Subject: Powered arm support for overhead fitters

Hello,

Our crews fit ducts, cable trays and ceiling panels, with their arms above their shoulders for most of a shift. We want a powered upper-limb exoskeleton: a battery-driven frame, worn over work clothes, that holds up both upper arms. We own all the equipment that our people use, and we pay for its repairs.

Each arm needs support for 10 kg at the upper arm. It must work from 10 degrees behind hanging to 135 degrees raised, and follow at 200 degrees a second. Sideways the arms need 15 degrees inward and 100 outward. Between jobs the wearer must be able to let the arms hang. One size has to fit everyone: 120 mm of adjustment in shoulder width, and upper arms up to 100 mm across.

We work between pipes, so beside the arm nothing may stand more than 140 mm out from the arm's centreline. The whole thing may weigh 7.3 kg with its battery and must run for 6 hours. Our chargers are for 36 V packs (42 V when full).

One press must take the power off both arms, whatever the electronics are doing. Without power the arms must still move freely. A flat battery must not let the arms drop without warning. Expect dust, sweat and 5 to 35 °C.

Our own people should be able to swap a damaged arm on site in 15 minutes with hand tools.

We would take 200 a year for at least five years. At our price of about €9,000, it should cost you no more than €5,000 to make.

We assume that you have the usual machine shop, sheet-metal work and assembly, with outside firms for castings, mouldings, printed parts, gears, heat treatment, coating, sewing and electronics.

Regards,
Equipment manager

# The design

### What 10 kg on the upper arm asks of the shoulder

I take the support as 100 N at each cuff. To suit different arms, the cuff's stud slides from 218 to 268 mm from the lift axis. The cuff swivels freely, so its force passes through the stud.

- Holding torque: 100 N × 0.268 m = 26.8 N m.
- Own weight (estimated): 1.25 kg at 70 mm and 0.35 kg at 200 mm add 1.6 N m.
- Needed: 28.4 N m continuous, at 200°/s.
- Structural case: the drive's 40 N m peak with the cuff fully in, 40 / 0.218 = 183 N on an arm.

### Where the load and the motors go

| Choice | Options | Decision |
|---|---|---|
| Load path | Shoulder straps, or a column to the hips | Column. The straps would carry 200 N of support plus the frame's weight |
| Motor place | On the back with cables, or at the arm | At the arm. A cable pulley of 30 mm radius needs 26.8 / 0.03 = 890 N, and the cable's friction would drag on an unpowered arm |
| Motor and gear | In line on the lift axis, or side by side | Side by side. In line, the reducer (30 mm), a third gear row (9), the motor (19) and its encoder and cap (9) make 67 mm. The centre of a 100 mm arm lies 75 mm inside, so this stands 142 mm out, over the limit |
| Reduction | Strain wave gear, or belt and planetary gears | Belt and gears. They turn back more easily and suit the cost aim |

The chosen pod stands 57 mm out, screw heads included: 75 + 57 = 132 mm from the centreline of a 100 mm arm.

### A ratio that lifts, follows and lets go

The motor gives 0.5 N m rated and 2,600 rpm under load. I assume 88% efficiency.

- Torque needs at least 28.4 / (0.5 × 0.88) = 64.5 to 1.
- Speed allows at most 6 × 2,600 / 200 = 78 to 1.

I choose 67.5: a 20 to 54 tooth belt, then two planetary stages of 5 to 1. This gives 29 N m rated and 231°/s. The driver limits the current to 7.5 A, which sets the 40 N m peak.

Both stages share one ring gear, so there is one toothed bore to broach. At peak each slow planet's pin carries 40 / (3 × 0.01575) = 847 N, which suits needle bearings rated at 2.4 kN. A crossed roller bearing, 40 × 65 × 10 mm, carries the pod. It also takes the tilt from the offset cuff, 183 N × 0.075 m = 14 N m.

There is no brake, so an unpowered arm can be moved. A lug on the link runs in a slot of the housing. It meets rubber buffers 4° past each end of the −20° to 150° lift.

### Following the shoulder sideways

The swing is passive, from 20° in to 120° out, on an 8 mm hardened pin. A motor here would add mass. The axis leans 11° from upright, so with an arm straight out to the side its load turns it with up to 100 × 0.352 × sin 11° = 6.7 N m, which the wearer has to hold. A more upright axis has to be worked out. At peak the link's moment is 183 × 0.302 = 55 N m. Over bushes 27.3 mm apart that is 2.0 kN each, or 39 MPa on 8 × 6.5 mm.

Three carbon tubes on each side join the root block to the swing fork. With the arm in line with them, the root sees 183 × 0.399 = 73 N m. Over 31 mm of height this puts 2.4 kN into the upper tube, and about 2.4 MPa into its glued joint.

Each root block slides 75 mm on a dovetail of the crossbar. The dovetail takes the moments, and one screw only locks it.

### A column that bends forward but does not rack

With both arms forward, the peak moment on the column is 2 × 183 × 0.33 = 121 N m. Two curved ribs, 28 × 5 mm, stand on edge 25 mm apart. At the tie's screw holes the stress is about 130 MPa, against a yield of 503 MPa.

One arm working out to the side twists the crossbar by up to 183 × 0.544 = 100 N m. Two 6 mm dowels, 34 mm apart, take it: 2.9 kN and 104 MPa of shear each.

The 4 mm hip yoke is bent to a 40 mm inside radius. The outer fibre then stretches 4 / 84 = 4.8%, which hard 7075 sheet can take cold.

### How 200 a year shapes the pieces

| Pieces | Material | Process and what it asks |
|---|---|---|
| Back shells | ABS | Injection moulded; 1,000 sets in five years carry the tools. 2.2 mm walls, 0.8° draft |
| Hip wings, pod covers, battery case, cell holders, encoder bridge | PA12 | Powder printed; no tools |
| Crossbar, root blocks, forks, links, pod housings, arm bars | 7075-T6 | Milled; rounded pocket corners |
| Spine ribs; hip yoke; cuff cradles | 7075-T6 sheet | Laser cut; yoke and cradles bent |
| Spine blocks, reducer lid, motor cap | 6061-T6 | Milled |
| Suns and planets | 16MnCr5 | Turned, hobbed, case-hardened |
| Ring gear | 42CrMo4 | Turned, broached, hardened |
| Belt, pads, straps | Fabric | Cut and sewn |

Motors, bearings, drive belts, cells, carbon tubes, connectors, buttons and screws are bought. One encoder board serves all four places.

### Power that fades, and a stop that does not ask

Ten 3.6 V, 3.5 Ah cells in series make 36 V and 126 Wh. The battery slides into a holder outside the column, so it is changed without opening anything.

A switch on the master board feeds both drivers, and it stays on only while the stop button's contact is closed. This works without software. At 33 V a lamp and a sounder warn. At 31 V the support fades over 20 s, before the protection board opens at 28 V.

One loom for each arm runs up the column to a connector on the upper rail. Loops leave slack for width and swing. The loom then crosses the lift axis under the hub cap and enters the pod.

### Building it, and taking an arm off

1. Build each pod, mostly from its open side: motor, driver board, bearing, gears, lid, belt, motor cap, encoder, cover.
2. Bolt up the column and yoke. Add the hip wings and the rear shell, plug in the board from the front, and close the front shell.
3. Fit the crossbar, slide on the root blocks, pin the arms, then add the belt and harness.

To swap an arm, cut two cable ties, part one connector, undo one screw and draw the swing pin.

### Check against the request

| Target | Verdict |
|---|---|
| 10 kg for each arm | To be tested: 29 N m against 28.4 with the cuff fully out is a thin margin, and it rests on the assumed efficiency. Under 28.4 / (0.5 × 67.5) = 84% it needs a stronger motor |
| Lift −10° to 135°, 200°/s | Met at the joint: −20° to 150°. With the arm 100° out, where the lift's plane leans, the top end is only about 136°. Speed is met at 36 V with 231°/s, but missed with a nearly empty battery: at 31 V it is at most 231 × 31 / 36 = 199°/s. A faster motor or an earlier fade must be worked out, then tested. The lowest angles are missed where the cuff meets the body, see below |
| Swing 15° in, 100° out | Missed at narrow settings, where the cuffs meet if both arms swing in together, see below. Met with one arm raised: 20° and 120° |
| Arms can hang | Missed at narrow settings, and at full width with less than about 21° of outward swing, see below |
| One size for everyone: 120 mm of width, 100 mm arms | Met for travel, 2 × 75 = 150 mm, and for arms: the open cradle suits 110 mm. Missed for back length: the column's is fixed, and it must adjust if one size is to fit everyone |
| 140 mm beside the arm | Met: 132 mm with a 100 mm arm |
| 7.3 kg | Missed: estimated 8.2 kg, of which the pods are 2.5 kg. Question to the buyer: is 0.9 kg too much acceptable, plus what the changes add? |
| 6 hours | To be tested; it allows 126 / 6 = 21 W on average. The motors' holding losses and the boards' draw must first be added up against this |
| 36 V chargers | Met for voltage: 10 × 4.2 = 42 V. Each frame needs an adapter lead from the charger's plug to the pack's socket, which isn't in the model yet. Question to the buyer: which plug do the chargers have? |
| Stop; free arms; no sudden drop | Stop missed: a supply switch that fails closed would defeat the stop button, so the button's own contacts must break both drivers' full current. It will be too large for the 25 mm between the ribs at the wearer's back, and must move to where either hand can press it with the arms raised. Free arms and the fade of a flat battery are provided for in circuit and gearing. All to be tested; for the drop at a stop, see below |
| Dust, sweat, 5 to 35 °C | Sealed bearings at both ends of a closed reducer; to be tested. Open slots in the pod covers would let dust reach the belt and the driver board, so rubber plugs close all four in each cover. The driver's temperature behind them needs a heat sum for 35 °C and a test. Sweat attacks the bare 7075 pieces, so these must be anodised |
| Arm swap in 15 minutes | To be tested |
| €5,000 | Not costed; a priced parts list must come before release. Served by spur gears, printed covers and only two large mouldings |

Weak spots, all still open:

- **Hanging arms.** At full width a lowered cuff clears a flank 160 mm from the middle only from about 21° of outward swing. At the narrowest setting, with the arms ahead, the cuff's centre is only 121 mm from the middle, so it meets body or harness. The crossbar must hold the root blocks farther out, so that lowered cuffs clear the wearer at every width, and raised ones each other at 15° inward. How far has to be worked out; it adds weight and twists the crossbar more.
- **Soft hips.** The sling's pull may lift a hip wing's fixing by about 13 mm (estimate, to be tested). The yoke must become stiffer against twist.
- **Glued rails.** A broken rail costs its whole root assembly, and the buyer pays for repairs. Joints that come apart must replace the glue.
- **No brake.** Pressing stop leaves the wearer holding the arms and the tool. In each pod a relay must join the motor's phases through resistors for the first seconds after the power goes, so that a loaded arm sinks slowly, and then part them, so that it moves freely. Tests must find the resistance and the time.

### What must change before release

The model that follows doesn't have the new stop button, the motors' relays, the longer crossbar or the other changes named above yet. These hold up its release, and so do the buyer's answers on the weight and the charger's plug.

design.py (build123d, millimetres) builds the pieces and their assembly, and ends with product, the parts list, where each made piece names the folder of its shop programs. Its other words: bodies: what moves as one, the first standing still; joins: how the copies of a body hold; joints: a tree, each at 0 in the pose drawn; stops: copies that meet at the end of a range; couples: gears, screws, belts and cables; cables: drawn only; order: each copy with the way it comes from, and how far; show: about six seconds of the product at work; stands: false if it is held, hung or bolted down; yearly: how many are made in a year; spec: the ratings, loads, sizes and flows of such a product; drives: what moves each axis; tools: tool points with their payload. Part 1 of 5:

FILE: design.py
"""Powered shoulder exoskeleton: hip frame, column, and two shoulder chains with one driven pod each.

The wearer faces -x and her left side is -y. Handed pieces are drawn for the left side and mirrored.
"""
import math
from functools import cache

from build123d import *


# ---- Back frame: the shells lie between spheres about one centre in front of the wearer
BACK_CENTRE = (-451, 0, 205)
BACK_REAR_R, BACK_PART_R, BACK_FRONT_R = 600, 570, 558
BACK_WALL, BACK_DRAFT = 2.2, 0.8
BACK_REAR_EDGE, BACK_FRONT_EDGE = 15, 7
BACK_SEAM = 138  # half width at which the hip wings begin
BACK_OUTLINE = [(170, 0, 0), (170, 121, 0), (53, 121, 48), (43, 390, 22), (83, 404, 24), (83, 480, 30)]  # y, z, corner radius
BACK_SLOT_Z, BACK_SLOT_W = (200, 342), 18
BACK_SCREWS = [(24, 260), (29, 141), (61, 107), (118, 98), (120, 20), (24, 363), (16, 464)]  # y, z
WELL_D, WELL_FLOOR, WELL_WALL, BOSS_D, BOSS_PILOT = 9, 2.2, 1.6, 7.6, 0.8
BOSS_PLAY, WELL_HOLE = (0.2, 0.6), 3.6  # the first pair of bosses locates the shells, the others leave room for shrinkage; the hole in a well's floor
STOP_ANGLE, LEVEL_ANGLE, SOCKET_ANGLE = -3.8, -6.1, -8.4  # red button, bright button and battery socket on the column's foot
HEAD_ANGLE, FOOT_ANGLE = 21, -14  # the spine's two blocks, about the centre
SHELL_SEAT_R, SHELL_MOUNTS = 557.9, [(-8, 0), (8, 0)]  # the front shell's screws in each block
MOUNT_SCREWS, MOUNT_SPACER, MOUNT_HOLE_D = [(0, -10), (0, 10)], (10, 10), 12  # spacers reach through the shell and carry a plate
MOUNT_PLATE, MOUNT_PLATE_RISE, MOUNT_WINDOW = (100, 60, 2), 10, (30, 10, 24)  # stiffens the belt and the back pad
BELT_SPACER_L, STIFFENER = 18, (70, 2, -19)  # the belt hangs on two spacers by a stiffener from hip to hip: its height, sheet and place on the belt
LOOM_EXIT, GROMMET = (60, 458), (10, 12.5, 2, 1.8)  # y, z; the grommets' hole, flange, groove and lip
SPINE_R, SPINE_T, SPINE_ENDS = (561, 589), 5, (-16.4, 23.4)
SPINE_HOLE_D, SPINE_HOLE_ANGLES = 16, [-9.5 + 2.15 * k for k in (0, 1, 2, 6, 7, 8, 9, 10)]  # the ribs stay solid where they bend most
TIE_ANGLE, TIE_L = -1.9, 16  # a block under the column's slot keeps the ribs from racking
BLOCK_W, BLOCK_L, BLOCK_FRONT_R = 25, 46, 560.2
BLOCK_SIDE_SCREWS, BLOCK_SIDE_R = (-17.5, 17.5), (568, 581)
BLOCK_REAR_SCREWS = [(x, y) for x in (-6.5, 6.5) for y in (-8, 8)]
BLOCK_DOWELS, BLOCK_DOWEL_D = [(0, -17), (0, 17)], 6  # they take the twist of crossbar and yoke off the screws
HEAD_DOWEL, FOOT_DOWEL = (16, 10), (10, 5.5)  # length, and depth in the block
BAR_DOWEL_HOLE, YOKE_DOWEL_HOLE = 6.02, 6.1  # slip fits on the pressed dowels; the yoke's holes are reamed in a jig and have more room
YOKE_R, YOKE_T, YOKE_H = 590, 4, 52
YOKE_BEND_R = 40  # inside; the hard 7075-T6 sheet is bent cold and cracks over a tight punch
YOKE_RUNS = [(28.5, 0), (82.5, 8), (65, 9)]  # straight length, and the bend before it
YOKE_END_H, YOKE_END_L, YOKE_WING_SCREW = 92, 52, (56, 40)
YOKE_GUIDES, YOKE_GUIDE = (29, 58), (11, 4, 0.3)  # grooves in which a wing grips the yoke's end: length, lip, play
YOKE_HOLES = [(2, 19, 22)]  # run, place along it, diameter; the yoke stays solid where it bends most
HOLDER_SCREW, HOLDER_BOSS_D = (22, 8), 11
MASTER_SIZE, MASTER_HOLES, MASTER_AT, MASTER_LIFT = (80, 48), (72, 40), 41, 5
MASTER_PLUGS = {"battery": (-25, 0), "left": (-26, 13.5), "right": (-26, -13.5), "stop": (6, 18), "level": (-3.5, 18), "brake": (26, -15)}
SOUNDER_AT, SOUND_HOLES = (26, 17.5), (2, 4.5, 6)  # on the master board; the front shell's holes before it: diameter, circle's radius, number
POWER_PLUG, BATTERY_PLUG = (18, 4), (23, 2.6)  # Micro-Fit 3.0 and XT30, side entry: from the pins to the mated plug's back, and its middle over the board
PLUG_CONTACT = 4  # from a socket's pins to where a lead's contact ends
RESISTOR, RESISTOR_HOLES, RESISTOR_AT = (27.3, 14, 14.5), (18.3, 19.8), 60  # the brake resistor is cooled by the yoke

# Hip wing rows: x and y of the outer face at half height, its heading, lean, bulge, z0, z1, depth of shell and of liner, edge radius
WING_ROWS = [(114.8, -138.5, 0, 0.257, 3.4, 0, 121, 31.5, 13, 15), (108, -165, 16, 0.25, 3.2, 3, 122, 29, 12, 15), (97, -190, 34, 0.22, 3, 7, 124, 26, 11, 14),
             (78, -212, 54, 0.16, 2.5, 10, 127, 23, 10, 14), (52, -225, 72, 0.07, 2, 11, 130, 21, 9, 13), (24, -231, 84, 0, 2, 13, 132, 20, 8, 12),
             (2, -233, 88, -0.03, 2, 15, 131, 20, 8, 12), (-17, -234, 90, -0.04, 1.8, 17, 123, 20, 8, 12), (-32, -234, 90, -0.04, 1.4, 19, 106, 19, 8, 11),
             (-42, -234, 90, -0.04, 1, 20, 80, 18, 8, 10), (-52, -234, 90, -0.04, 0.6, 21, 62, 17, 8, 9), (-63, -233, 90, -0.04, 0.4, 24, 53, 15, 8, 7)]
WING_WALL, LINER_EDGE = 1.8, 5
WING_AT, WING_TURN = (35, -195, 65), (4, 12, 28)  # the wing's own frame lies along its chord, as it is nested in the powder
WING_SCREWS, WING_SCREW_Y = [(8, 118), (-22, 97)], -216
LINER_SCREWS = [(3, 108), (3, 35)]  # row and height
PANEL_T, PANEL_SCREWS, PANEL_SCREW_Y = 1.5, [(20, 85), (-30, 45), (20, 35)], -222
PANEL_PEG, PANEL_CUP = 6.6, (7.3, 3.6)  # a peg; its cup in the wing, and the hole in the cup's floor
PANEL_OUTLINE = [(-75, 0, 0), (33, 0, 0), (70, 72, 40), (46, 114, 32), (6, 107, 30), (-31, 77, 6), (-41, 84, 0), (-75, 84, 0)]  # x, z, corner radius
STRAP_SLOT, STRAP_FRAME = (34, 36, 27, 4.5), (36, 24)  # through wing and yoke: along the yoke's end, above its middle, length, height; the solid frame round it
ANCHOR_SCREW = 17  # clamps the webbing on the yoke's front face, this far above its middle
SLING_AT, SLING_SEWN, SLING_SEAT = 46, (14, -14), (-75, 43)  # each wing hangs from the belt's side by a sling: along it, from and to, and down and out to the liner
WING_KEEL = (22, 29, -6)  # a rib along the wing's foot takes the sling's pull to the yoke: z from and to, x of its end
SLING_BOSS, SLING_RIB = (16, 13), (2.4, 90)  # its screw passes the liner's boss into one on the wing: diameter, and length in the liner; the rib on both: thickness and reach

# ---- Battery
BATTERY_AT, BATTERY_TILT = (152.5, 0, 41), 18
BATTERY_SIZE, BATTERY_EDGE, BATTERY_WALL = (42, 170, 62), 4, 1.8
CELL_D, CELL_L, CELL_PITCH, CELL_ROWS, CELL_STARTS = 18.4, 65, 19.6, (-8.5, 8.5), (-77, -10.8)  # 18650 cells
CELL_HOLDER, HOLDER_INSET, CELL_PLAY = (10, 2.6, 10), 16, 0.2  # two hold each row's cells apart: length, wall, and the opening at the outer cells; from the cells' ends
CELL_BORE = 18.8  # of the holders: an 18650 of IEC 61960 is up to 18.6 across
CELL_RING = (9.5, 17.6, 0.3)  # covers the can's shoulder round each plus button: bore, outside, thickness
BATTERY_SCREWS = [(y, z) for y in (-80.5, 80.5) for z in (-22, 22)]
BATTERY_BUTTON_Y, BATTERY_SOCKET_Z, GUARD_Y = 68, -11, 55.8
HOOP_Y, HOOP_W, HOOP_T, HOOP_BAND, CATCH = 44, 14, 2.2, 28, (4, 1.8)
CATCH_Z, CATCH_LIP = (-10, 0), (10, 10, 20)  # the lip that frees the catch: stand-off, drop and width
HOLDER_MOUTH, BATTERY_KEY = (3, 6), (9, 4, 2)  # lead-in: depth and length; the rib that lets the battery in only right side up: z, width, height
TERMINAL = (9, 6, 16.5, 19)  # a row's end tab: its pad, its lug's width, how far out its wire is soldered, and its angle into the case's free corner
BARRIER, BARRIER_T = [(-17, 27, 3), (-3, 27, 3), (17, 14, 3)], 0.5  # half of the sheet that covers a bank of strips

# ---- Crossbar and shoulder chain. In the crossbar's frame x runs rearward from the root blocks' front face and z up from the lower rails
BAR_AT, BAR_TILT = (111, 0, 426), 11
BRACKET_R, BRACKET_T, BRACKET_TOP = 600.5, 6, 37
FLUTE_PLATE, FLUTE_PLATE_AT, FLUTE_SCREWS = (54, 18, 2), -42, (44, 10)  # a trim plate above the lugs, its place, and its four screws
FLUTES = (7, 4.5, 12, 2.5)  # number, pitch, length, width
BRACKET_LUG, BRACKET_LUG_R, BRACKET_EDGE = (24, -61), 9, [(31, -52), (68, -12)]
BAR_WING, BAR_END_RISE = (14, 106), 8  # the face on which a root block slides, from and to; its lower edge rises to clear the rails
WIDTH_RANGE = (0, 75)  # each block's travel outward: the hub caps stand 337 to 487 apart with the arms ahead
BAR_RIB, BAR_RIB_END, DOVETAIL_ANGLE, DOVETAIL_PLAY = (21, 34, 4), 101, 60, 0.05  # the dovetail that guides the block and keeps it on (z0, z1, height)
ROOT_Y, ROOT_W, ROOT_WALL = 35, 31, 2.2
ROOT_REAR = [(6, -11), (11, -6), (11, 11), (-22, 42)]  # the block's rear, seen along the rails
ROOT_FRONT, ROOT_FRONT_WALL = [(5, 42), (0, 39), (0, 6), (11, -11)], 12
ROOT_FOOT, ROOT_CLAMP = (10, 34), (23, 14)  # the foot stays on the crossbar when the block stands past its end: thickness and length; y and z of its clamp screw
ROOT_POCKETS, ROOT_FLOOR = [(ROOT_FRONT_WALL, 21), (53, 31)], 14  # from x, depth
ROOT_PLUG = (84, 42, 6)  # a screw shuts the pocket's drain hole in the block's rear: x of its seat, y, and the metal under the seat
ROOT_PANEL, TRIM_T = (43, 25), 1
ROOT_RECESS = (21, 45, 3.5, 0.6)  # in the block's top: from x, to x, margin at its sides, depth
RAIL_SWEEP, RAIL_X, RAIL_AF, RAIL_EDGE, RAIL_WALL = 30, 76, 22, 5, 1.5
RAILS = [(0, 0), (-33, 0), (-33, 31)]  # in the rails' frame: x across them to the rear, y up, z along them
RAIL_SPAN, SPIGOT_L, SPIGOT_BORE, GLUE_GAP, SPIGOT_LEAD = (39, 105), 16, 16, 0.15, 0.8
PRONG_RECESSES = [(0, 0, 36), (2, 17, 36)]  # rail, from, to
WEB_RECESS, FORK_RECESS, RECESS_RIM = (-18.5, 13.5, 1), (-21, 0, 1.5), 2.5  # triangles in the root block's web and the fork's plate: x and y of the square corner, depth
INLINE, INLINE_AT, RAIL_TIES = (9, 24), 76, (62, 91)  # the arm's loom plugs in on the upper rail: each half's diameter and length, their place, and the ties'
FORK_PLATE, FORK_LUG = (115, 121), 8.5
SWING_AT, SWING_PIN_D, BUSH_OD, BUSH_L, BUSH_FLANGE = 136, 8, 10, 7.5, 15  # pin and bushes
PIN_SOCKET = (4, 4, 5.5)  # a hexagon key holds the pin while its screw is turned: the key, and the depths of hexagon and drill
SWING_RANGE = (-20, 120)  # outward from straight ahead
LINK_PIN, LINK_H, KNUCKLE_R, HEEL_R, HEEL_FLAT = (-84, -23), 33.8, 11.5, 2, (3, 7)  # in the pod's frame, with the pod in line with the link
LINK_FACE, LINK_BACK, LINK_DISC_R, LINK_BOSS_D = -8, -15, 32, 48
CHANNEL_W, CHANNEL_FLOOR, CHANNEL_X = 22, -15.5, (-91.5, -44)
LOOM_D, LOOM_CLIP = 4.5, (-41, 11.5)  # a clip holds the loom on the link's sloping back: its screw, above the link's middle
LINK_SLOPE = [(-76, -29), (-30, LINK_BACK)]
HUB_CAP_D, HUB_CAP_T, HUB_CAP_GAP, HUB_SCREW_R, HUB_SCREW_SPREAD = 62, 2, 5, 26, 80  # the loom enters between its two screws and crosses the lift axis under this cap

# ---- Pod. Its frame: x from the lift axis to the motor, z outward from the housing's inner face
POD_R, POD_NOSE_R, POD_STRAIGHT, MOTOR_X = 46, 39, 95, 155
HOUSING_H, HOUSING_WALL, HOUSING_FLOOR, COLUMN_D = 32, 2, 2, 7
COVER_SCREWS = [(-41, 0)] + [(x, s * y) for x, y in ((-29, 29), (0, 41), (38.5, 41), (90, 41), (125, 32)) for s in (1, -1)]
COVER_RIM, COVER_H, COVER_INSET, COVER_WALL, COVER_END = 6, 21, 22, 1.8, 136
COVER_CREASE, COVER_SLOPE, COVER_SEAT = 21, 8, 4.5
COVER_VENTS, COVER_VENT, COVER_PLUG = (56, 74), (15, 3.6), (17, 5.6, 0.8)  # rubber plugs shut them against dust
CAP_R, CAP_Z, CAP_EDGE, CAP_WALL = 36.5, (31, 54), 2.5, 1.8
CAP_SCREW_R, CAP_SCREW_ANGLES, CAP_SEAT = 33, (0, 55, -55, 108, -108), 50
TAB_X, TAB_W, TAB_T, TAB_EDGE, TAB_LOW, TAB_SCREW = (107, 142), 31, 1.5, 1, 44, (138.5, 11)
LINING_T, LINING_START = 1.5, 28
LINING_SCREWS = [p for p in COVER_SCREWS if p[0] > 30]
# Output bearing, reducer, belt and motor
OUTPUT_BEARING, BEARING_Z, HOUSING_BOSS_D, HOUSING_BOSS_Z, LIP_D = (40, 65, 10), -5, 74, -7, 57
STOP_R, STOP_LUG, STOP_PLAY, STOP_EAR_R = 39.6, (8.4, 12), 0.4, 8  # a lug on the link runs in a slot of the housing's rim: across and along the slot
STOP_BUFFER, STOP_WALL, STOP_FLOOR = (10, 6), 8, 0.5  # a buffer's length and sheet; the rim behind it; z of the slot's floor
LIFT_RANGE, STOP_MARGIN = (-20, 150), 4  # from hanging plumb
MODULE, SUN_TEETH, PLANET_TEETH, RING_TEETH, BACKLASH = 0.7, 18, 27, 72, 0.06
ORBIT = MODULE * (SUN_TEETH + PLANET_TEETH) / 2
STAGE_RATIO = 1 + RING_TEETH / SUN_TEETH
RING_SEAT, RING_FLANGE, RING_TOP, RING_OD, RING_SCREW_R, RING_EAR_R = 9, 2.5, 26.5, 57, 36, 3.5
RING_SCREW_ANGLES = [22.5 + 45 * k for k in range(8)]
SLOW_Z, FAST_Z, CARRIER_Z = (8, 17), (21.4, 26.1), (17.5, 20.8)  # the two rows of planets, and the carrier between them
SHIM_T, THRUST_RING, FAST_BUSH = 0.5, (16.4, 48.8, 0.3), (4, 5.5, 4)  # steel washers under the gears and over each row; the fast planets' lined bushes
SLOW_PIN_L, FLANGE_DOWEL_L, ROD_Z = 19.8, 12, (-1, 39)
TANG_AF, ROD_D, PRESS, ROD_PRESS, RING_PRESS = 8, 3, 0.03, 0.01, 0.015  # interference of pins, of the encoder's rod, and of outer rings
FLANGE_SCREW_R, FLANGE_DOWEL_R, FLANGE_Z, FLANGE_SHOULDER = 15, 9, (-6.5, 7.4), 48
LINK_DOWEL_HOLE = 4.05  # the carrier's pilot centres the link, and its two dowels clock it
LID_T, LID_BOSS_D, LID_TOP, INPUT_BEARING = 3, 19, 35.4, (10, 15, 4)
BELT_PITCH, BELT_W, BELT_TEETH, BELT_Z, BELT_BACK, BELT_LAND = 3, 9, 142, 35.6, 0.8, 0.38  # HTD 3M
WHEEL_TEETH, PINION_TEETH, WHEEL_Z, WHEEL_WEB = 54, 20, (30.2, 41), (35.9, 39.2)
GROOVE_R, GROOVE_DEPTH, GROOVE_TIP_R = 0.95, 1.3, 0.3  # HTD 3M
IDLER_X, IDLER_THROW, IDLER_BEARING, IDLER_FLATS = 48, 3, (12, 21, 5), (10, 3.5)
SMALL_BEARING, WAVE_WASHER, NIP = (8, 16, 5), (12.8, 15.6, 0.2, 0.9), 0.02  # the washer's bore, outside, sheet and working height
STATOR_D, STATOR_Z, STATOR_L, ROTOR_BORE, MOTOR_FLOOR = 60, 10.5, 10, 33, 4.8
NOSE_GROOVE = (34.5, 5, 19, 115)  # lightens the nose from under the lining: radius, width, depth, half angle
ROTOR_BEARINGS_Z, PINION_Z = (7.5, 44), 23.3
SENSOR_SIZE, SENSOR_SCREW_Y, SENSOR_T, SENSOR_POCKET = (22, 30), 12, 1, 6.1
ROTOR_SENSOR_Z, OUTPUT_SENSOR_Z, MAGNET, OUTPUT_MAGNET = 1.7, 44.7, (6, 2.5), (4, 2.5)
BRIDGE_POSTS, BRIDGE_POST_D, BRIDGE_T, BRIDGE_FOOT = [(-20, 26), (24, -31)], 6, 3, (9, 2)  # the output encoder's bridge stands on two posts of the lid; its feet, and their sockets' depth
BRIDGE_SOCKET, BRIDGE_SLOT = BRIDGE_POST_D + 0.2, 0.4  # the front socket is drawn out by this much along the line of the posts
BRIDGE_WINDOW, BRIDGE_TAIL = (-10, 13, 14), (8, 30)  # for the encoder's parts: from x, to x, width; the tail that takes its lead down past the belt: diameter, to z
LEAD_WAY, LEAD_GROOVE, LEAD_LIPS = (15, 5, 55, 35), (1.8, 2.1, 0.9), (9, 23)  # x, radius and angle of its turn, and its run to the tail; width, depth, and the slit between lips; their places
DRIVER_SIZE, DRIVER_X, DRIVER_Z, DRIVER_HOLES, BOARD_T = (62, 66), 86, 6, (54, 58), 1.6
DRIVER_PLUGS = {"loom": (-20.5, 14.5), "motor": (25, 0), "halls": (14, 27), "rotor encoder": (16.5, -27), "output encoder": (-12, -27)}
SENSOR_PLUG, SENSOR_PLUG_SIZE = (-7.3, 0), (4.6, 9, 2.95)  # JST SH, side entry, mated: from its place to its back, width, height
LOOM_HOLE_X, WIRE_WAY = 50, (117, 146, 6, 3)  # the encoder's leads: from x, to x, width, depth
TOTAL_RATIO = STAGE_RATIO ** 2 * WHEEL_TEETH / PINION_TEETH

# ---- Arm bar and cuff, in the pod's frame
ARM_X, ARM_W, ARM_Z, ARM_FLOOR, ARM_BOSS = (62, 280), 47, (-12, -2), 1.5, (10, 3)
ARM_SCREWS = [(x, y) for x in (72, 104) for y in (-16, 16)]
ARM_POCKET, ARM_POCKET_Y, ARM_POCKET_PITCH, ARM_POCKETS, ARM_GROOVE = (16.5, 13), 15, 19, 8, (12, 6)
CUFF_X, CUFF_RANGE, CUFF_TILT, CUFF_Z, CUFF_AHEAD = 238, (-20, 30), 13, -69, 10  # the cuff swivels on a stud, with its middle ahead of it
CUFF_R, CUFF_PAD_T, CUFF_L, CUFF_STRAP_X, CUFF_STRAP_W = 44, 5, 100, 25, 40
CRADLE_T, CRADLE_SPAN, CRADLE_TOP, CRADLE_CORNER = 3, (-42, 46), 20, 3
CRADLE_RUNS = [(34, 35, 90), (28, 60, 25), (4, 0, 0)]  # straight, then inner radius and angle: an open hook for arms to 110 across
STUD_D, STUD_HEAD, STUD_PLAY, SWIVEL_WASHER = 12, (24, 2.8), 0.15, (28, 2)
STUD_LUGS = (5.4, 2.5, 6)  # two lugs run in the bar's slot and keep the stud from turning: width, height, and the gap between them
CUFF_OVERLAP, HOOK_T, STRAP_SCREWS = (170, 309), 1, (20, 6)  # where the strap's ends lie on each other; its two screws' spacing and place on the hook

# ---- Belt and harness: points along each band, and the way that each run between them faces
WAIST_H, WAIST_T, WEB_W, WEB_T, STRAP_W, STRAP_T, PAD_T = 114, 5, 25, 1.5, 52, 4, 5
WAIST_REAR = (72, 30)  # half width and height of the belt's flat run on the back frame
WAIST_SIDE = [((30, 156, 108), (1, 0.55, -0.16)), ((-52, 162, 109), (0, 1, -0.02)), ((-113, 118, 110), (-1, 1.4, 0))]
WAIST_UNDER = [((-167, -46, 110), (-4, -3, 0)), ((-167, 12, 110), (-1, 0, 0))]
WAIST_OVER = [((-173, 46, 110), (-6, 5, 0)), ((-173, -48, 110), (-1, 0, 0)), ((-137, -96, 110), (-4, -3, 0))]
CLOSURE_START, CLOSURE_PANEL, BELT_HOOK = 48, (10, 2), (45, 100)  # along the belt's front run; its raised panel's margin and height; the hook tape under it
CLOSURE, LUMBAR_PAD, BACK_PAD = (57, 100, 3), (110, 100, 5), (130, 96)
PAD_SLEEVE = (1, 4, 11)  # webbing behind the upper mount plate is sewn to the pad above and below it: play, ramp and seam
STRAP_START = [(-30, -5), (-42, 66)]  # on the back pad
STRAP_WAY = [((-12, -76, 493), (0.8, -0.2, 1)), ((-78, -92, 468), (-0.3, -0.2, 1)), ((-116, -119, 378), (-1, 0.1, 0.4)),
             ((-91, -147, 292), (-1, -0.5, -0.1)), ((-8, -170, 195), (-0.6, -1, -0.3))]
WEB_START = (-42, 32)  # from the shoulder strap's end: where the tab begins, and where the webbing turns
WEB_WAY = [((36, -182, 165), (-0.6, -1, -0.1)), ((75, -159, 144), (0.4, -1, 1)), ((121.5, -156.5, 125), (0.5, -0.5, 1))]
ANCHOR_STAND, WEB_BENDS = 12.5, [8, 8, 8, 4, 3, 2.5]  # the webbing runs down the wing this far behind the yoke; radii
CHEST_START, CHEST_WAY = [(76, 18), (12, -76)], [((-158, -58, 236), (-1, -0.6, 0)), ((-158, -22.5, 236), (-1, 0, 0))]
LOOP_R, LOOP_RETURN, SEWN_TAIL, FREE_TAIL = 2, 30, 10, 40  # webbing turns round a bar and comes down on itself at this angle; it is stitched there, or runs on to be pulled
ADJUSTER_AT = 44  # of a ladder lock's middle bar, from the start of its tab
GLIDE_AT = (3, 20)  # a tri-glide rides on the side webbing above the wing and takes a long tail: run, and place along it

# ---- Bought parts
HEADS = {"ISO4762": {2.5: (4.5, 2.5, 2), 3: (5.5, 3, 2.5), 4: (7, 4, 3), 5: (8.5, 5, 4)},  # across, high, key
         "ISO7380": {2.5: (4.7, 1.4, 1.5), 3: (5.7, 1.65, 2), 4: (7.6, 2.2, 2.5), 5: (9.5, 2.75, 3)},
         "ISO10642": {3: (6.72, 1.86, 2), 4: (8.96, 2.48, 2.5), 5: (11.2, 3.1, 3)},
         "ISO7045": {2: (4, 1.6, 1.3)}, "TAPPING": {2.9: (5.5, 2.41, 1.8)}, "ISO7050": {2.2: (4.4, 1.1, 1.3)}}
MOTOR_GAP_D, MOTOR_GAP, MOTOR_RIM, MOTOR_WINDING, MOTOR_SLOTS, MOTOR_POLES = 43, 0.6, 1.8, 4.5, 18, 20
ROLLER_CIRCLE, ROLLER_D = 52, 3.8
DOWEL_EDGES = {3: 0.5, 4: 0.63, 6: 0.6}  # ISO 2338
PINION_HUB, PINION_FLANGE, PINION_FACE = (14, 6), (23, 1.2), 10.3
BUTTONS = {16: (18, 2, 12, 0.3, 2.5, 15, 26, 7), 12: (14, 1.5, 9, 1.8, 1.5, 12, 18, 5)}  # head, its height, button, its rise, travel, thread, depth, tabs
STOP_DIMPLE = (4.5, 1.5)  # in the red button's face
BUTTON_TABS, LAMP_RING = {16: 4, 12: 2}, (12.2, 13.8, 1)  # the bright buttons have a lit ring: bore, outside, depth
SOCKET_FLANGE, SOCKET_DEPTH, PLUG_D, PLUG_L, BOOT_L = (15, 1.5), 14, 12, 20, 11
BUCKLE, BUCKLE_BARS = (49, 31, 8), (-29, 16)
LADDER, LADDER_BARS, LADDER_NOSE = (32, 5.5), 12, (9, 13)  # width and height; between its two bars; the nose, from the middle bar
GLIDE, GLIDE_BAR = (20, 32, 5.5), 3.5
GUARD, STRIP, CELL_BUTTON = (36, 3, 52), (10, 0.3), (6.6, 1.2)
SLOT_NUT_THREAD = 5  # thread diameter
SLOT_NUT_L = 11.5  # length along the groove
SLOT_NUT_W = 8  # width under the lips
SLOT_NUT_B = 3.7  # thickness under the lips
SLOT_NUT_EDGE = 2.4  # height of the upright sides, above the bevels
SLOT_NUT_NECK = 4.8  # width of the rib that stands in the opening
SLOT_NUT_RIB = 0.8  # height of that rib
SLOT_NUT_END = 4  # from the thread's axis to the near end
SLOT_NUT_BALL = 2  # diameter of the sprung ball
SLOT_NUT_OUT = 0.8  # the ball stands out, pressed in by the groove's floor
CABLE_TIE_BUNDLE = LOOM_D
CABLE_TIE_W = 2.5  # strap width
CABLE_TIE_T = 1  # strap thickness
CABLE_TIE_HEAD_L = 5  # head length, along the strap
CABLE_TIE_HEAD_W = 4.7  # width over all, across the head or its screw eye
CABLE_TIE_HEAD_H = 3.6  # head height, outward from the bundle
CABLE_TIE_HOLE = 0  # screw hole in the eye, 0 without one
CABLE_TIE_EYE_T = 0  # thickness of the eye, 0 without one
P_CLIP_D = 5  # diameter of the cable or bundle that it holds
P_CLIP_W = 10  # width of the band
P_CLIP_T = 1.2  # thickness of the band
P_CLIP_BEND = 1  # inner radius of the upper leg's bend
P_CLIP_HOLE = 4.4  # screw hole
P_CLIP_HX = 10.5  # from the cable's axis to the screw
P_CLIP_END = 15.5  # from the cable's axis to the legs' end

# ---- The pose
SWING, LIFT = (15, 30), (72, 72)  # left and right; the lift counts from hanging plumb


# ======================================================================= helpers
LOW = (Align.CENTER, Align.CENTER, Align.MIN)
PITCH = {2: 0.4, 2.5: 0.45, 3: 0.5, 4: 0.7, 5: 0.8}
CLEAR = {2: 2.4, 2.5: 2.9, 3: 3.4, 4: 4.5, 5: 5.5}
FLIP = Rot(180, 0, 0)


def polar(r, angle):
    return r * math.cos(math.radians(angle)), r * math.sin(math.radians(angle))


def level(z):
    return Plane.XY.offset(z)


def spun(profile):
    """The solid that a closed profile of (radius, z) sweeps about Z."""
    return Solid.revolve(Face(Wire.make_polygon([(r, 0, z) for r, z in profile])), 360, Axis.Z)


def hole(*steps, point=False, lead=0.0):
    """Cuts a stepped hole down from each current location; steps are (diameter, depth)."""
    r = steps[0][0] / 2
    profile, top = [(0, 0)] + ([(r + lead, 0)] if lead else []), lead
    for d, depth in steps:
        profile += [(d / 2, -top), (d / 2, -depth)]
        top = depth
    add(spun(profile + [(0, -top - point * steps[-1][0] / 2 * math.tan(math.radians(20)))]), mode=Mode.SUBTRACT)


def tapped(d, depth):
    """A blind thread, drilled three pitches deeper."""
    hole((d, depth), (round(d - PITCH[d], 2), depth + 3 * PITCH[d]), point=True)


def countersunk(d, depth):
    hole((CLEAR[d], depth), lead=(2.24 * d - CLEAR[d]) / 2 + 0.02)


def rounded(points, grow=0.0):
    """A face from corners (x, y, radius), its sides moved out by grow."""
    face = Face(Wire.make_polygon([(x, y, 0) for x, y, _ in points]))
    for x, y, r in points:
        if r:
            face = face.fillet_2d(r, [min(face.vertices(), key=lambda v: math.hypot(v.X - x, v.Y - y))])
    if grow:
        face = Face(face.outer_wire().offset_2d(grow, kind=Kind.INTERSECTION))
    return face if face.normal_at().Z > 0 else -face


def both_sides(half):
    return half + [(-p[0], *p[1:]) for p in half[::-1]]


def pairs(points):
    return [(s * p[0], *p[1:]) for p in points for s in (-1, 1)]


def rolled(face, radius):
    """The outline of a face moved out by radius and back again."""
    return Face(face.outer_wire().offset_2d(radius).offset_2d(-radius))


def blend(sketch, radius):
    """Rounds the inside corners of the sketch in hand, as a cutter leaves them."""
    add([f if f.normal_at().Z > 0 else -f for f in (rolled(face, radius) for face in sketch.faces())], mode=Mode.REPLACE)


def round_pocket(sketch, radius):
    """Rounds the corners of the pocket in hand, as a cutter leaves them."""
    blend(sketch, -radius)


def mirrored(part, plane=Plane.XZ):
    return part.mirror(plane)


def strip(start, heading, runs, t):
    """The section of a bent strip. Its inner face leaves start along heading; each run is a straight, then an inner radius and an angle to the right (negative: left)."""
    at, inner, outer = Vector(start), [], []
    for length, radius, angle in runs:
        along, out = Vector(polar(1, heading)), Vector(polar(1, heading + 90))
        if length:
            for edges, lift in ((inner, 0), (outer, t)):
                edges.append(Edge.make_line(at + out * lift, at + out * lift + along * length))
            at += along * length
        if angle:
            reach = radius if angle > 0 else -radius - t
            centre = at - out * reach
            for edges, lift in ((inner, 0), (outer, t)):
                edges.append(Edge.make_three_point_arc(*[centre + Vector(polar(reach + lift, heading + 90 - angle * share)) for share in (0, 0.5, 1)]))
            at, heading = inner[-1] @ 1, heading - angle
    face = Face(Wire(inner + outer + [Edge.make_line(inner[k] @ end, outer[k] @ end) for k, end in ((0, 0), (-1, 1))]))
    return face if face.normal_at().Z > 0 else -face


def flank(teeth, thickness, radii):
    """Points (radius, angle from the tooth's middle) on an involute flank of 20 degrees."""
    base = MODULE * teeth / 2 * math.cos(math.radians(20))
    inv = lambda r: math.tan(a := math.acos(min(base / r, 1))) - a
    return [(r, math.degrees(thickness / (MODULE * teeth) + inv(MODULE * teeth / 2) - inv(r))) for r in radii]


def toothed(teeth, inner=False):
    """The outline of a gear with a tooth on +X, or of the opening in a ring gear with a gap there."""
    pitch = MODULE * teeth / 2
    low, high = (pitch - 0.85 * MODULE, pitch + 1.25 * MODULE) if inner else (pitch - 1.25 * MODULE, pitch + MODULE)
    start = max(low, pitch * math.cos(math.radians(20)))
    side = flank(teeth, math.pi * MODULE / 2 + (BACKLASH if inner else -BACKLASH), (start, (start + high) / 2, high))
    edges = []
    for k in range(teeth):
        at = lambda r, a, k=k: (*polar(r, a + 360 * k / teeth), 0)
        up, down, foot = [at(r, -a) for r, a in side], [at(r, a) for r, a in side[::-1]], side[0][1]
        edges += [Edge.make_three_point_arc(*up), Edge.make_three_point_arc(up[-1], at(high, 0), down[0]), Edge.make_three_point_arc(*down),
                  Edge.make_three_point_arc(down[-1], at(low, 180 / teeth), at(start, 360 / teeth - foot)) if start - low < 0.01 else None]
        if edges[-1] is None:
            root = [at(low, foot), at(low, 180 / teeth), at(low, 360 / teeth - foot)]
            edges[-1:] = [Edge.make_line(down[-1], root[0]), Edge.make_three_point_arc(*root), Edge.make_line(root[-1], at(start, 360 / teeth - foot))]
    return Face(Wire(edges))


def radial(r, angle):
    """A frame on the back's spheres: z points rearward along the radius, y up the spine, x to the wearer's right."""
    out = Vector(math.cos(math.radians(angle)), 0, math.sin(math.radians(angle)))
    return Location(Plane(Vector(BACK_CENTRE) + out * r, x_dir=(0, 1, 0), z_dir=out))


def back_x(r, y, z):
    return BACK_CENTRE[0] + math.sqrt(r * r - y * y - (z - BACK_CENTRE[2]) ** 2)


def ball(r):
    return Solid.make_sphere(r, Plane(BACK_CENTRE, x_dir=(-1, 0, 0), z_dir=(0, 0, 1)))


def pin_x(y, z, x0, x1, d0, d1):
    """A cone along X."""
    return Solid.make_cone(d0 / 2, d1 / 2, abs(x1 - x0), Plane((x0, y, z), z_dir=(x1 - x0, 0, 0)))


# ======================================================================= back shells
DRAFT = math.tan(math.radians(BACK_DRAFT))


def drafted(section, side, at=95):
    """A prism along X that has its size at x = at and narrows toward side; section(grow) gives its face."""
    return Solid.make_loft([(Plane.YZ.offset(x) * section(-side * DRAFT * (x - at))).outer_wire() for x in (0, 170)], ruled=True)


@cache
def back_body(side, wall=0.0):
    """The body of the rear (1) or front (-1) shell, or with wall the room in it; it reaches past the parting."""
    skin, past = (BACK_REAR_R - wall, BACK_PART_R - 8) if side > 0 else (BACK_FRONT_R + wall, BACK_PART_R + 8)
    prism = drafted(lambda grow: rounded(both_sides(BACK_OUTLINE), grow - wall), side)
    body = (prism & ball(max(skin, past))).solid().cut(ball(min(skin, past))).solid()
    on_skin = [e for e in body.edges() if abs((e @ 0.5 - Vector(BACK_CENTRE)).length - skin) < 0.01 and abs((e @ 0.5).Y) < BACK_OUTLINE[0][0] - 8]
    return body.fillet((BACK_REAR_EDGE if side > 0 else BACK_FRONT_EDGE) - wall, on_skin)


def back_ends(side):
    return drafted(lambda grow: rounded([(y, z, 0) for y, z in both_sides([(BACK_SEAM - 0.3, -30), (BACK_SEAM - 0.3, 520)])], grow), side)


def back_slot(side, wall=0.0):
    (z0, z1), r = BACK_SLOT_Z, BACK_SLOT_W / 2
    section = lambda grow: rounded([(y, z, r + wall + grow - 0.01) for y, z in both_sides([(r + wall + grow, z0 - wall - grow), (r + wall + grow, z1 + wall + grow)])])
    return drafted(section, -side, at=115)


def shell_side(solid, side):
    """What lies on a shell's side of the parting."""
    return solid.cut(ball(BACK_PART_R)) if side > 0 else solid & ball(BACK_PART_R)


def shell_screws():
    """Where the shells' bosses meet: x, y, z."""
    return [(back_x(BACK_PART_R, y, z), y, z) for y, z in pairs(BACK_SCREWS)]


@cache
def shell_features(side):
    """What stands in a shell's room, what the cavity half forms and what the core half forms."""
    slope = 2 * DRAFT
    clip = back_body(side, 1.0)
    inside = [shell_side(back_slot(side, BACK_WALL) & clip, side)]
    openings, cored = [shell_side(back_slot(side), side)], []
    for x, y, z in shell_screws():
        if side > 0:
            tube = WELL_D + 2 * WELL_WALL - 0.8
            inside.append(pin_x(y, z, x - BOSS_PILOT, x + 45, tube, tube + 45 * slope) & clip)
            openings += [pin_x(y, z, x + WELL_FLOOR, x + 45, WELL_D - 0.8, WELL_D - 0.8 + 43 * slope), pin_x(y, z, x, x + WELL_FLOOR, WELL_HOLE, WELL_HOLE + 0.1)]
            seat = BOSS_D + BOSS_PLAY[(abs(y), z) != BACK_SCREWS[0]]
            cored.append(pin_x(y, z, x - 2, x, seat + 0.2, seat))
        else:
            inside.append(pin_x(y, z, x - 25, x, BOSS_D + 25 * slope, BOSS_D) & clip)
            cored += [Solid.make_cylinder(2, 4, Plane((x - 4, y, z), z_dir=(1, 0, 0))), pin_x(y, z, x - 9, x - 4, 3.3, 3.4)]
    if side > 0:
        middle, high = radial(BACK_REAR_R - 1, HEAD_ANGLE).position, BLOCK_L / 2 * math.cos(math.radians(HEAD_ANGLE)) + 2.5
        window = lambda grow: rounded([(y, z, 1) for y, z in both_sides([(BLOCK_W / 2 + 0.7 + grow, middle.Z - high - grow),
                (BLOCK_W / 2 + 0.7 + grow, middle.Z + high + grow)])])
        openings.append(drafted(window, -side, at=middle.X).cut(ball(BACK_REAR_R - BACK_WALL)))
    return inside, openings, cored


def shell_moulding(side):
    inside, openings, cored = shell_features(side)
    with BuildPart() as shell:
        add(shell_side(back_body(side), side))
        add(back_body(side, BACK_WALL), mode=Mode.SUBTRACT)
        add(back_ends(side), mode=Mode.INTERSECT)
        add([s for feature in inside for s in feature.solids()])
        add([s for feature in openings + cored for s in feature.solids()], mode=Mode.SUBTRACT)
    return shell.part


def holder_screws():
    return [radial(YOKE_R + YOKE_T, FOOT_ANGLE) * Pos(x, y) for x, y in pairs([HOLDER_SCREW])]


def loom_exits():
    """On the rear shell's outer face, left and right."""
    y, z = LOOM_EXIT
    places = [Vector(back_x(BACK_REAR_R, y, z), s * y, z) for s in (-1, 1)]
    return [Location(Plane(at, z_dir=at - Vector(BACK_CENTRE))) for at in places]


def panel_holes():
    holes = [(radial(BACK_REAR_R, angle), d) for angle, d in ((STOP_ANGLE, 12.2), (LEVEL_ANGLE, 16.2), (SOCKET_ANGLE, 12.2))]
    return holes + [(place * Pos(0, 0, 6.5), HOLDER_BOSS_D + 0.5) for place in holder_screws()] + [(place, GROMMET[0]) for place in loom_exits()]


def pad_holes():
    holes = [(at, CLEAR[3]) for at in SHELL_MOUNTS] + [(at, MOUNT_SPACER[0] + 0.5) for at in MOUNT_SCREWS]
    out, (sound_d, r, count) = ((MASTER * Pos(*SOUNDER_AT)).position - Vector(BACK_CENTRE)).normalized(), SOUND_HOLES
    grille = Location(Plane(Vector(BACK_CENTRE) + out * BACK_FRONT_R, z_dir=-out))
    sound = [(grille * Pos(*at), sound_d) for at in [(0, 0)] + [polar(r, 360 * k / count) for k in range(count)]]
    return [(radial(BACK_FRONT_R, angle) * Pos(*at) * FLIP, d) for angle in (HEAD_ANGLE, FOOT_ANGLE) for at, d in holes] + sound


def make_rear_shell():
    with BuildPart() as shell:
        add(shell_moulding(1))
        for place, d in panel_holes():
            with Locations(place * Pos(0, 0, 1)):
                hole((d, 5))
    return shell.part


def make_front_shell():
    with BuildPart() as shell:
        add(shell_moulding(-1))
        for place, d in pad_holes():
            with Locations(place * Pos(0, 0, 1)):
                hole((d, 5))
    return shell.part


# ======================================================================= hip wings
WING = Pos(*WING_AT) * Rot(*WING_TURN)


def in_wing_frame(part):
    with BuildPart() as piece:
        add(WING.inverse() * part)
    return piece.part


def wing_plane(row):
    """The upright plane of a row: x points out through the skin, y up."""
    out = Vector(*polar(1, -row[2]), 0)
    return Plane((row[0], row[1], 0), x_dir=out, z_dir=out.cross(Vector(0, 0, 1)))


def wing_section(row, side, grow, past):
    """The shell's (1) or the liner's (-1) outline in a row, grown by grow and reaching past the parting."""
    lean, bulge, z0, z1, depth, liner, edge = row[3:]
    mid, half = (z0 + z1) / 2, (z1 - z0) / 2
    bow = lambda n: [(n + lean * u - bulge * (u / half) ** 2, mid + u, 0) for u in (-half - grow, 0, half + grow)]
    skin, parting = bow(grow if side > 0 else -depth - liner - grow), bow(-depth - side * past)
    face = Face(Wire([Edge.make_three_point_arc(*skin), Edge.make_line(skin[2], parting[2]), Edge.make_three_point_arc(*parting[::-1]), Edge.make_line(parting[0], skin[0])]))
    corners = [v for v in face.vertices() if min((Vector(v) - Vector(p)).length for p in (skin[0], skin[2])) < 1e-6]
    return (wing_plane(row) * face.fillet_2d((edge if side > 0 else LINER_EDGE) + grow, corners)).outer_wire()


@cache
def wing_body(side, grow=0.0, past=0.0):
    rows = [(x - grow * (x < 0), *rest) for x, *rest in WING_ROWS]  # the tip's steep edge keeps its wall
    if past:  # a room runs out through the open end
        rows[0] = (rows[0][0] + 0.2, rows[0][1] + 1, *rows[0][2:])
    return Solid.make_loft([wing_section(row, side, grow, past) for row in rows])


def side_y(x, y, z):
    """A frame on the wing's side whose z points out, to -y."""
    return Location(Plane((x, y, z), x_dir=(1, 0, 0), z_dir=(0, -1, 0)))


def yoke_run(k, side=-1):
    """The frame at the start of the yoke's k-th straight run, on its rear face; x runs along it."""
    place = radial(YOKE_R + YOKE_T, FOOT_ANGLE) * Rot(0, 0, 180 * (side < 0))
    for (length, _), (_, bend) in zip(YOKE_RUNS[:k], YOKE_RUNS[1:]):
        place = place * Pos(length, 0, -YOKE_BEND_R - YOKE_T) * Rot(0, bend, 0) * Pos(0, 0, YOKE_BEND_R + YOKE_T)
    return place


def wing_yoke_screws(side=-1):
    return [yoke_run(2, side) * Pos(YOKE_WING_SCREW[0], s * YOKE_WING_SCREW[1]) for s in (-1, 1)]


def strap_slot(side=-1):
    """On the yoke's rear face."""
    return yoke_run(2, side) * Pos(STRAP_SLOT[0], side * STRAP_SLOT[1])


def anchor_screw(side=-1):
    return yoke_run(2, side) * Pos(STRAP_SLOT[0], side * ANCHOR_SCREW)


def sling_frame():
    """In the middle of the belt's left side: x points down and z outward."""
    return waist().runs[3].location * Pos(SLING_AT, 0) * Rot(0, 0, -90)


def sling_seat():
    """On the liner's boss, z toward the wearer."""
    return sling_frame() * Pos(-SLING_SEAT[0], 0, SLING_SEAT[1]) * FLIP


def liner_screws():
    """On the parting, z toward the wearer."""
    return [wing_plane(WING_ROWS[row]).location * Pos(-WING_ROWS[row][7], z) * Rot(0, -90, 0) for row, z in LINER_SCREWS]


def boss(place, d, z0, z1, within):
    add((place * Solid.make_cylinder(d / 2, z1 - z0, level(z0))) & within)


@cache
def make_hip_wing():
    within = wing_body(1, -0.8, 6)
    with BuildPart() as wing:
        add(wing_body(1))
        add(wing_body(1, -WING_WALL, 1), mode=Mode.SUBTRACT)
        for x, z in WING_SCREWS:
            boss(side_y(x, WING_SCREW_Y, z), 11, 0, 30, within)
            with Locations(side_y(x, WING_SCREW_Y - 30, z)):
                hole((8, 27), (CLEAR[3], 31))
        z0, z1, end = WING_KEEL
        add(Solid.make_box(150, 85, z1 - z0, Plane((end, -240, z0))) & wing_body(1, -0.8))
        length, lip, play = YOKE_GUIDE
        for place in [yoke_run(2) * Pos(x, s * (YOKE_END_H / 2 + 8)) for x in YOKE_GUIDES for s in (-1, 1)]:
            add((place * Solid.make_box(length, 24, 30, Plane((-length / 2, -12, -YOKE_T - play - lip)))) & within)
        add((strap_slot() * Solid.make_box(*STRAP_FRAME, 15, Plane((-STRAP_FRAME[0] / 2, -STRAP_FRAME[1] / 2, 0)))) & within)
        with Locations(yoke_run(2)):
            Box(YOKE_RUNS[2][0] + play, YOKE_END_H + 2 * play, YOKE_T + play, align=(Align.MIN, Align.CENTER, Align.MAX), mode=Mode.SUBTRACT)
        for place in wing_yoke_screws():
            boss(place, 9, 0, 25, within)
            with Locations(place * Pos(0, 0, 25)):
                hole((6, 22), (CLEAR[3], 26))
        for place in liner_screws():
            boss(place, 9, -30, 0, within)
            with Locations(place):
                hole((4, 4), (3.3, 9))
        sling = sling_seat() * Pos(0, 0, -SLING_BOSS[1])
        boss(sling, SLING_BOSS[0], -30, 0, within)
        add((sling * Solid.make_box(SLING_RIB[1] + 30, SLING_RIB[0], 30, Plane((-SLING_RIB[1], -SLING_RIB[0] / 2, -30.8)))) & within)
        with Locations(sling):
            hole((6, 8), (5.3, 12))
        for x, z in PANEL_SCREWS:  # cups in which the panel's pegs seat
            boss(side_y(x, PANEL_SCREW_Y, z), 10.4, -2, 18, within)
            with Locations(side_y(x, PANEL_SCREW_Y - 18, z)):
                hole((PANEL_CUP[0], 18), (PANEL_CUP[1], 21))
        with BuildSketch(Plane(strap_slot()).offset(-1)):
            RectangleRounded(*STRAP_SLOT[2:], 1)
        extrude(amount=16, mode=Mode.SUBTRACT)
    return in_wing_frame(wing.part)

@cache
def make_wing_liner():
    with BuildPart() as liner:
        add(wing_body(-1))
        add(wing_body(-1, -WING_WALL, 1), mode=Mode.SUBTRACT)
        within = wing_body(-1, -0.8, 8)
        for x, z in WING_SCREWS:
            boss(side_y(x, WING_SCREW_Y, z), 8, -20, 0, within)
            with Locations(side_y(x, WING_SCREW_Y, z)):
                hole((4, 4), (3.3, 7))
        for place in liner_screws():
            boss(place, 10, 0, 20, within)
            with Locations(place * Pos(0, 0, 20)):
                hole((6.5, 17), (CLEAR[3], 21))
        add((sling_seat() * Solid.make_box(SLING_RIB[1] + 30, SLING_RIB[0], SLING_BOSS[1], Plane((-SLING_RIB[1], -SLING_RIB[0] / 2, -SLING_BOSS[1])))) & within)
        with Locations(sling_seat()):
            Cylinder(SLING_BOSS[0] / 2, SLING_BOSS[1], align=(Align.CENTER, Align.CENTER, Align.MAX))
            hole((CLEAR[5], SLING_BOSS[1]))
    return in_wing_frame(liner.part)


@cache
def make_hip_panel():
    with BuildPart() as panel:
        add(wing_body(1, PANEL_T))
        with BuildSketch(Plane.XZ.offset(190)):
            add(rounded(PANEL_OUTLINE))
        extrude(amount=70, mode=Mode.INTERSECT)
        add(wing_body(1, 0.1, 1), mode=Mode.SUBTRACT)
        for x, z in PANEL_SCREWS:  # pegs
            boss(side_y(x, PANEL_SCREW_Y, z), PANEL_PEG, 0, 18, wing_body(1, PANEL_T / 2))
            with Locations(side_y(x, PANEL_SCREW_Y, z) * FLIP):
                hole((2.3, 8.2))
    return panel.part


# ======================================================================= spine core and hip yoke
def rib_screws(angle):
    """In the rib's plane, whose origin is the centre of the back's spheres."""
    return [Vector(r, t).rotate(Axis.Z, angle) for t in BLOCK_SIDE_SCREWS for r in BLOCK_SIDE_R]


RIB_SCREWS = rib_screws(HEAD_ANGLE) + rib_screws(FOOT_ANGLE) + [Vector(polar(r, TIE_ANGLE)) for r in BLOCK_SIDE_R]


def make_spine_rib():
    with BuildPart() as rib:
        with BuildSketch():
            with BuildLine():
                inner, outer = (CenterArc((0, 0), r, SPINE_ENDS[0], SPINE_ENDS[1] - SPINE_ENDS[0]) for r in SPINE_R)
                Line(inner @ 0, outer @ 0)
                Line(inner @ 1, outer @ 1)
            outline = make_face()
            fillet(outline.vertices(), 3)
            with Locations([polar(sum(SPINE_R) / 2, angle) for angle in SPINE_HOLE_ANGLES]):
                Circle(SPINE_HOLE_D / 2, mode=Mode.SUBTRACT)
            with Locations(RIB_SCREWS):
                Circle(CLEAR[5] / 2, mode=Mode.SUBTRACT)
        extrude(amount=SPINE_T)
    return rib.part


def spine_block(rear_r, dowel_depth):
    """Lies between the ribs; z runs from its front face to its rear face."""
    depth = rear_r - BLOCK_FRONT_R
    with BuildPart() as block:
        Box(BLOCK_W, BLOCK_L, depth, align=LOW)
        with BuildSketch(Plane.YZ):
            with Locations((0, (depth - 2) / 2)):
                RectangleRounded(24, depth - 21, 4.2)
        extrude(amount=BLOCK_W, both=True, mode=Mode.SUBTRACT)
        with Locations([(x, y, depth) for x, y in BLOCK_REAR_SCREWS]):
            hole((5, 15))
        with Locations([(x, y, depth) for x, y in BLOCK_DOWELS]):
            hole((BLOCK_DOWEL_D - PRESS, dowel_depth), lead=0.3)
        for places, d in ((SHELL_MOUNTS, 3), (MOUNT_SCREWS, 5)):
            with Locations([Pos(x, y) * FLIP for x, y in places]):
                tapped(d, 12)
        for side in (-1, 1):
            with Locations([Pos(side * BLOCK_W / 2, t, r - BLOCK_FRONT_R) * Rot(0, 90 * side, 0) for t in BLOCK_SIDE_SCREWS for r in BLOCK_SIDE_R]):
                hole((5, 10), (4.2, BLOCK_W / 2 + 1))
    return block.part


def make_head_block():
    return spine_block(BRACKET_R, HEAD_DOWEL[1])


def make_foot_block():
    return spine_block(YOKE_R, FOOT_DOWEL[1])


def make_spine_tie():
    """Its x runs across the ribs, its z rearward from their front edge."""
    with BuildPart() as tie:
        with BuildSketch(Plane.YZ.offset(-BLOCK_W / 2)):
            with Locations((0, (SPINE_R[1] - SPINE_R[0]) / 2)):
                RectangleRounded(TIE_L, SPINE_R[1] - SPINE_R[0] - 2, 2)
        extrude(amount=BLOCK_W)
        for side in (-1, 1):
            with Locations([Pos(side * BLOCK_W / 2, 0, r - SPINE_R[0]) * Rot(0, 90 * side, 0) for r in BLOCK_SIDE_R]):
                hole((5, 10), (4.2, BLOCK_W / 2 + 1))
    return tie.part


def make_mount_plate():
    (wide, high, t), (x, y, d) = MOUNT_PLATE, MOUNT_WINDOW
    with BuildPart() as plate:
        with BuildSketch():
            with Locations((0, MOUNT_PLATE_RISE)):
                RectangleRounded(wide, high, 12)
            with Locations(pairs([(x, y)])):
                Circle(d / 2, mode=Mode.SUBTRACT)
            with Locations(MOUNT_SCREWS):
                Circle(CLEAR[5] / 2, mode=Mode.SUBTRACT)
        extrude(amount=t)
    return plate.part


def master_screws():
    """On the yoke's rear face."""
    return [yoke_run(1) * Pos(MASTER_AT + s * MASTER_HOLES[0] / 2, t * MASTER_HOLES[1] / 2) for s in (-1, 1) for t in (-1, 1)]


def resistor_screws():
    """On the yoke's rear face."""
    return [yoke_run(1, 1) * Pos(RESISTOR_AT + s * RESISTOR_HOLES[0] / 2, s * RESISTOR_HOLES[1] / 2) for s in (-1, 1)]


def yoke_threads():
    """Places in the yoke's own frame, and sizes."""
    own = radial(YOKE_R, FOOT_ANGLE).inverse()
    small, large = wing_yoke_screws(-1) + wing_yoke_screws(1) + master_screws() + resistor_screws(), holder_screws() + [anchor_screw(side) for side in (-1, 1)]
    return [(own * p, 3) for p in small] + [(own * p, 4) for p in large]


def make_hip_yoke():
    own = radial(YOKE_R, FOOT_ANGLE).inverse()
    with BuildPart() as yoke:
        for side in (-1, 1):
            for k, (length, bend) in enumerate(YOKE_RUNS):
                run = Plane(own * yoke_run(k, side))
                with BuildSketch(run) as web:
                    Rectangle(length, YOKE_H, align=(Align.MIN, Align.CENTER))
                    if k == len(YOKE_RUNS) - 1:
                        with Locations((length - YOKE_END_L / 2, 0)):
                            RectangleRounded(YOKE_END_L, YOKE_END_H, 6)
                        blend(web, 6)
                        with Locations((STRAP_SLOT[0], side * STRAP_SLOT[1])):
                            RectangleRounded(*STRAP_SLOT[2:], 1, mode=Mode.SUBTRACT)
                    for _, x, d in [h for h in YOKE_HOLES if h[0] == k]:
                        with Locations((x, 0)):
                            Circle(d / 2, mode=Mode.SUBTRACT)
                extrude(amount=-YOKE_T)
                if bend:
                    end = run.location * Plane.YZ.location * Pos(0, -YOKE_T / 2) * Face.make_rect(YOKE_H, YOKE_T)
                    add(Solid.revolve(end, bend, Axis(run.from_local_coords((0, 0, -YOKE_T - YOKE_BEND_R)), -run.y_dir)))
        with Locations([(x, y, YOKE_T) for x, y in BLOCK_REAR_SCREWS]):
            hole((CLEAR[5], YOKE_T))
        with Locations([(x, y, YOKE_T) for x, y in BLOCK_DOWELS]):
            hole((YOKE_DOWEL_HOLE, YOKE_T))
        for place, d in yoke_threads():
            with Locations(place):
                hole((d, YOKE_T))
    return yoke.part


# ======================================================================= battery
BATTERY = Pos(*BATTERY_AT) * Rot(0, BATTERY_TILT, 0)
CELLS = [(CELL_ROWS[k % 2], (k - 2) * CELL_PITCH / 2) for k in range(5)]  # x, z: a zigzag
CASE_FRONT = -BATTERY_SIZE[0] / 2 + BATTERY_WALL


def case_screws():
    return [Pos(-BATTERY_SIZE[0] / 2, y, z) * Rot(0, -90, 0) for y, z in BATTERY_SCREWS]


def make_battery_case():
    x, y, z = BATTERY_SIZE
    with BuildPart() as case:
        with Locations((BATTERY_WALL / 2, 0)):
            Box(x - BATTERY_WALL, y, z)
        chamfer([e for e in case.edges() if (e @ 0.5).X > CASE_FRONT + 1], BATTERY_EDGE)
        with BuildPart(mode=Mode.SUBTRACT) as room:
            with Locations((-BATTERY_WALL, 0)):
                Box(x, y - 2 * BATTERY_WALL, z - 2 * BATTERY_WALL)
            chamfer([e for e in room.edges() if (e @ 0.5).X > CASE_FRONT], BATTERY_EDGE - 1)
        inset = HOLDER_INSET + CELL_HOLDER[0] + CELL_PLAY + 1
        with BuildSketch(*[Plane.XZ.offset(-start - along) for start in CELL_STARTS for along in (inset, CELL_L - inset)]):  # ribs beside the cell holders
            with Locations((x / 2 - 5, 0)):
                Rectangle(8, 2 * CELL_PITCH)
            with Locations(CELLS):
                Circle(CELL_D / 2 + 0.5, mode=Mode.SUBTRACT)
        extrude(amount=1, both=True)
        for place in case_screws():
            with Locations(place * Pos(0, 0, -BATTERY_WALL)):
                Cylinder(2.9, x - 8, align=(Align.CENTER, Align.CENTER, Align.MAX))
                hole((1.8, 9))
        with Locations((0, BATTERY_BUTTON_Y, z / 2)):
            hole((16.2, 3))
        with Locations(Pos(0, y / 2, BATTERY_SOCKET_Z) * Rot(-90, 0, 0)):
            hole((12.2, 3))
        with Locations((x / 2, 0, 0)):  # the holder's catch drops in here
            Box(CATCH[1] + 1.4, CATCH[0] + 4, HOOP_BAND - 2, align=(Align.MAX, Align.CENTER, Align.CENTER))
            Box(2 * CATCH[1], CATCH[0] + 0.6, HOOP_BAND - 6, mode=Mode.SUBTRACT)
    return case.part


def make_battery_lid():
    x, y, z = BATTERY_SIZE
    with BuildPart() as lid:
        with BuildSketch(Plane.YZ.offset(-x / 2)) as plate:
            Rectangle(y, z)
            chamfer(plate.vertices(), BATTERY_EDGE)
        extrude(amount=BATTERY_WALL)
        chamfer(lid.faces().sort_by(Axis.X)[0].edges().filter_by(Axis.Z), 1.2)
        key_z, key_w, key_h = BATTERY_KEY
        with BuildSketch(Plane.YZ.offset(-x / 2)):
            with Locations((0, key_z)):
                SlotOverall(2 * HOOP_Y + HOOP_W, key_w)
        extrude(amount=-key_h)
        with Locations(case_screws()):
            hole((2.8, BATTERY_WALL), lead=0.9)
    return lid.part


def holder_seats():
    """In the battery's frame: where the holder's two bosses seat on the yoke."""
    return [BATTERY.inverse() * place for place in holder_screws()]


HOLDER_GRIP = 8  # from the yoke to the top of the countersunk heads
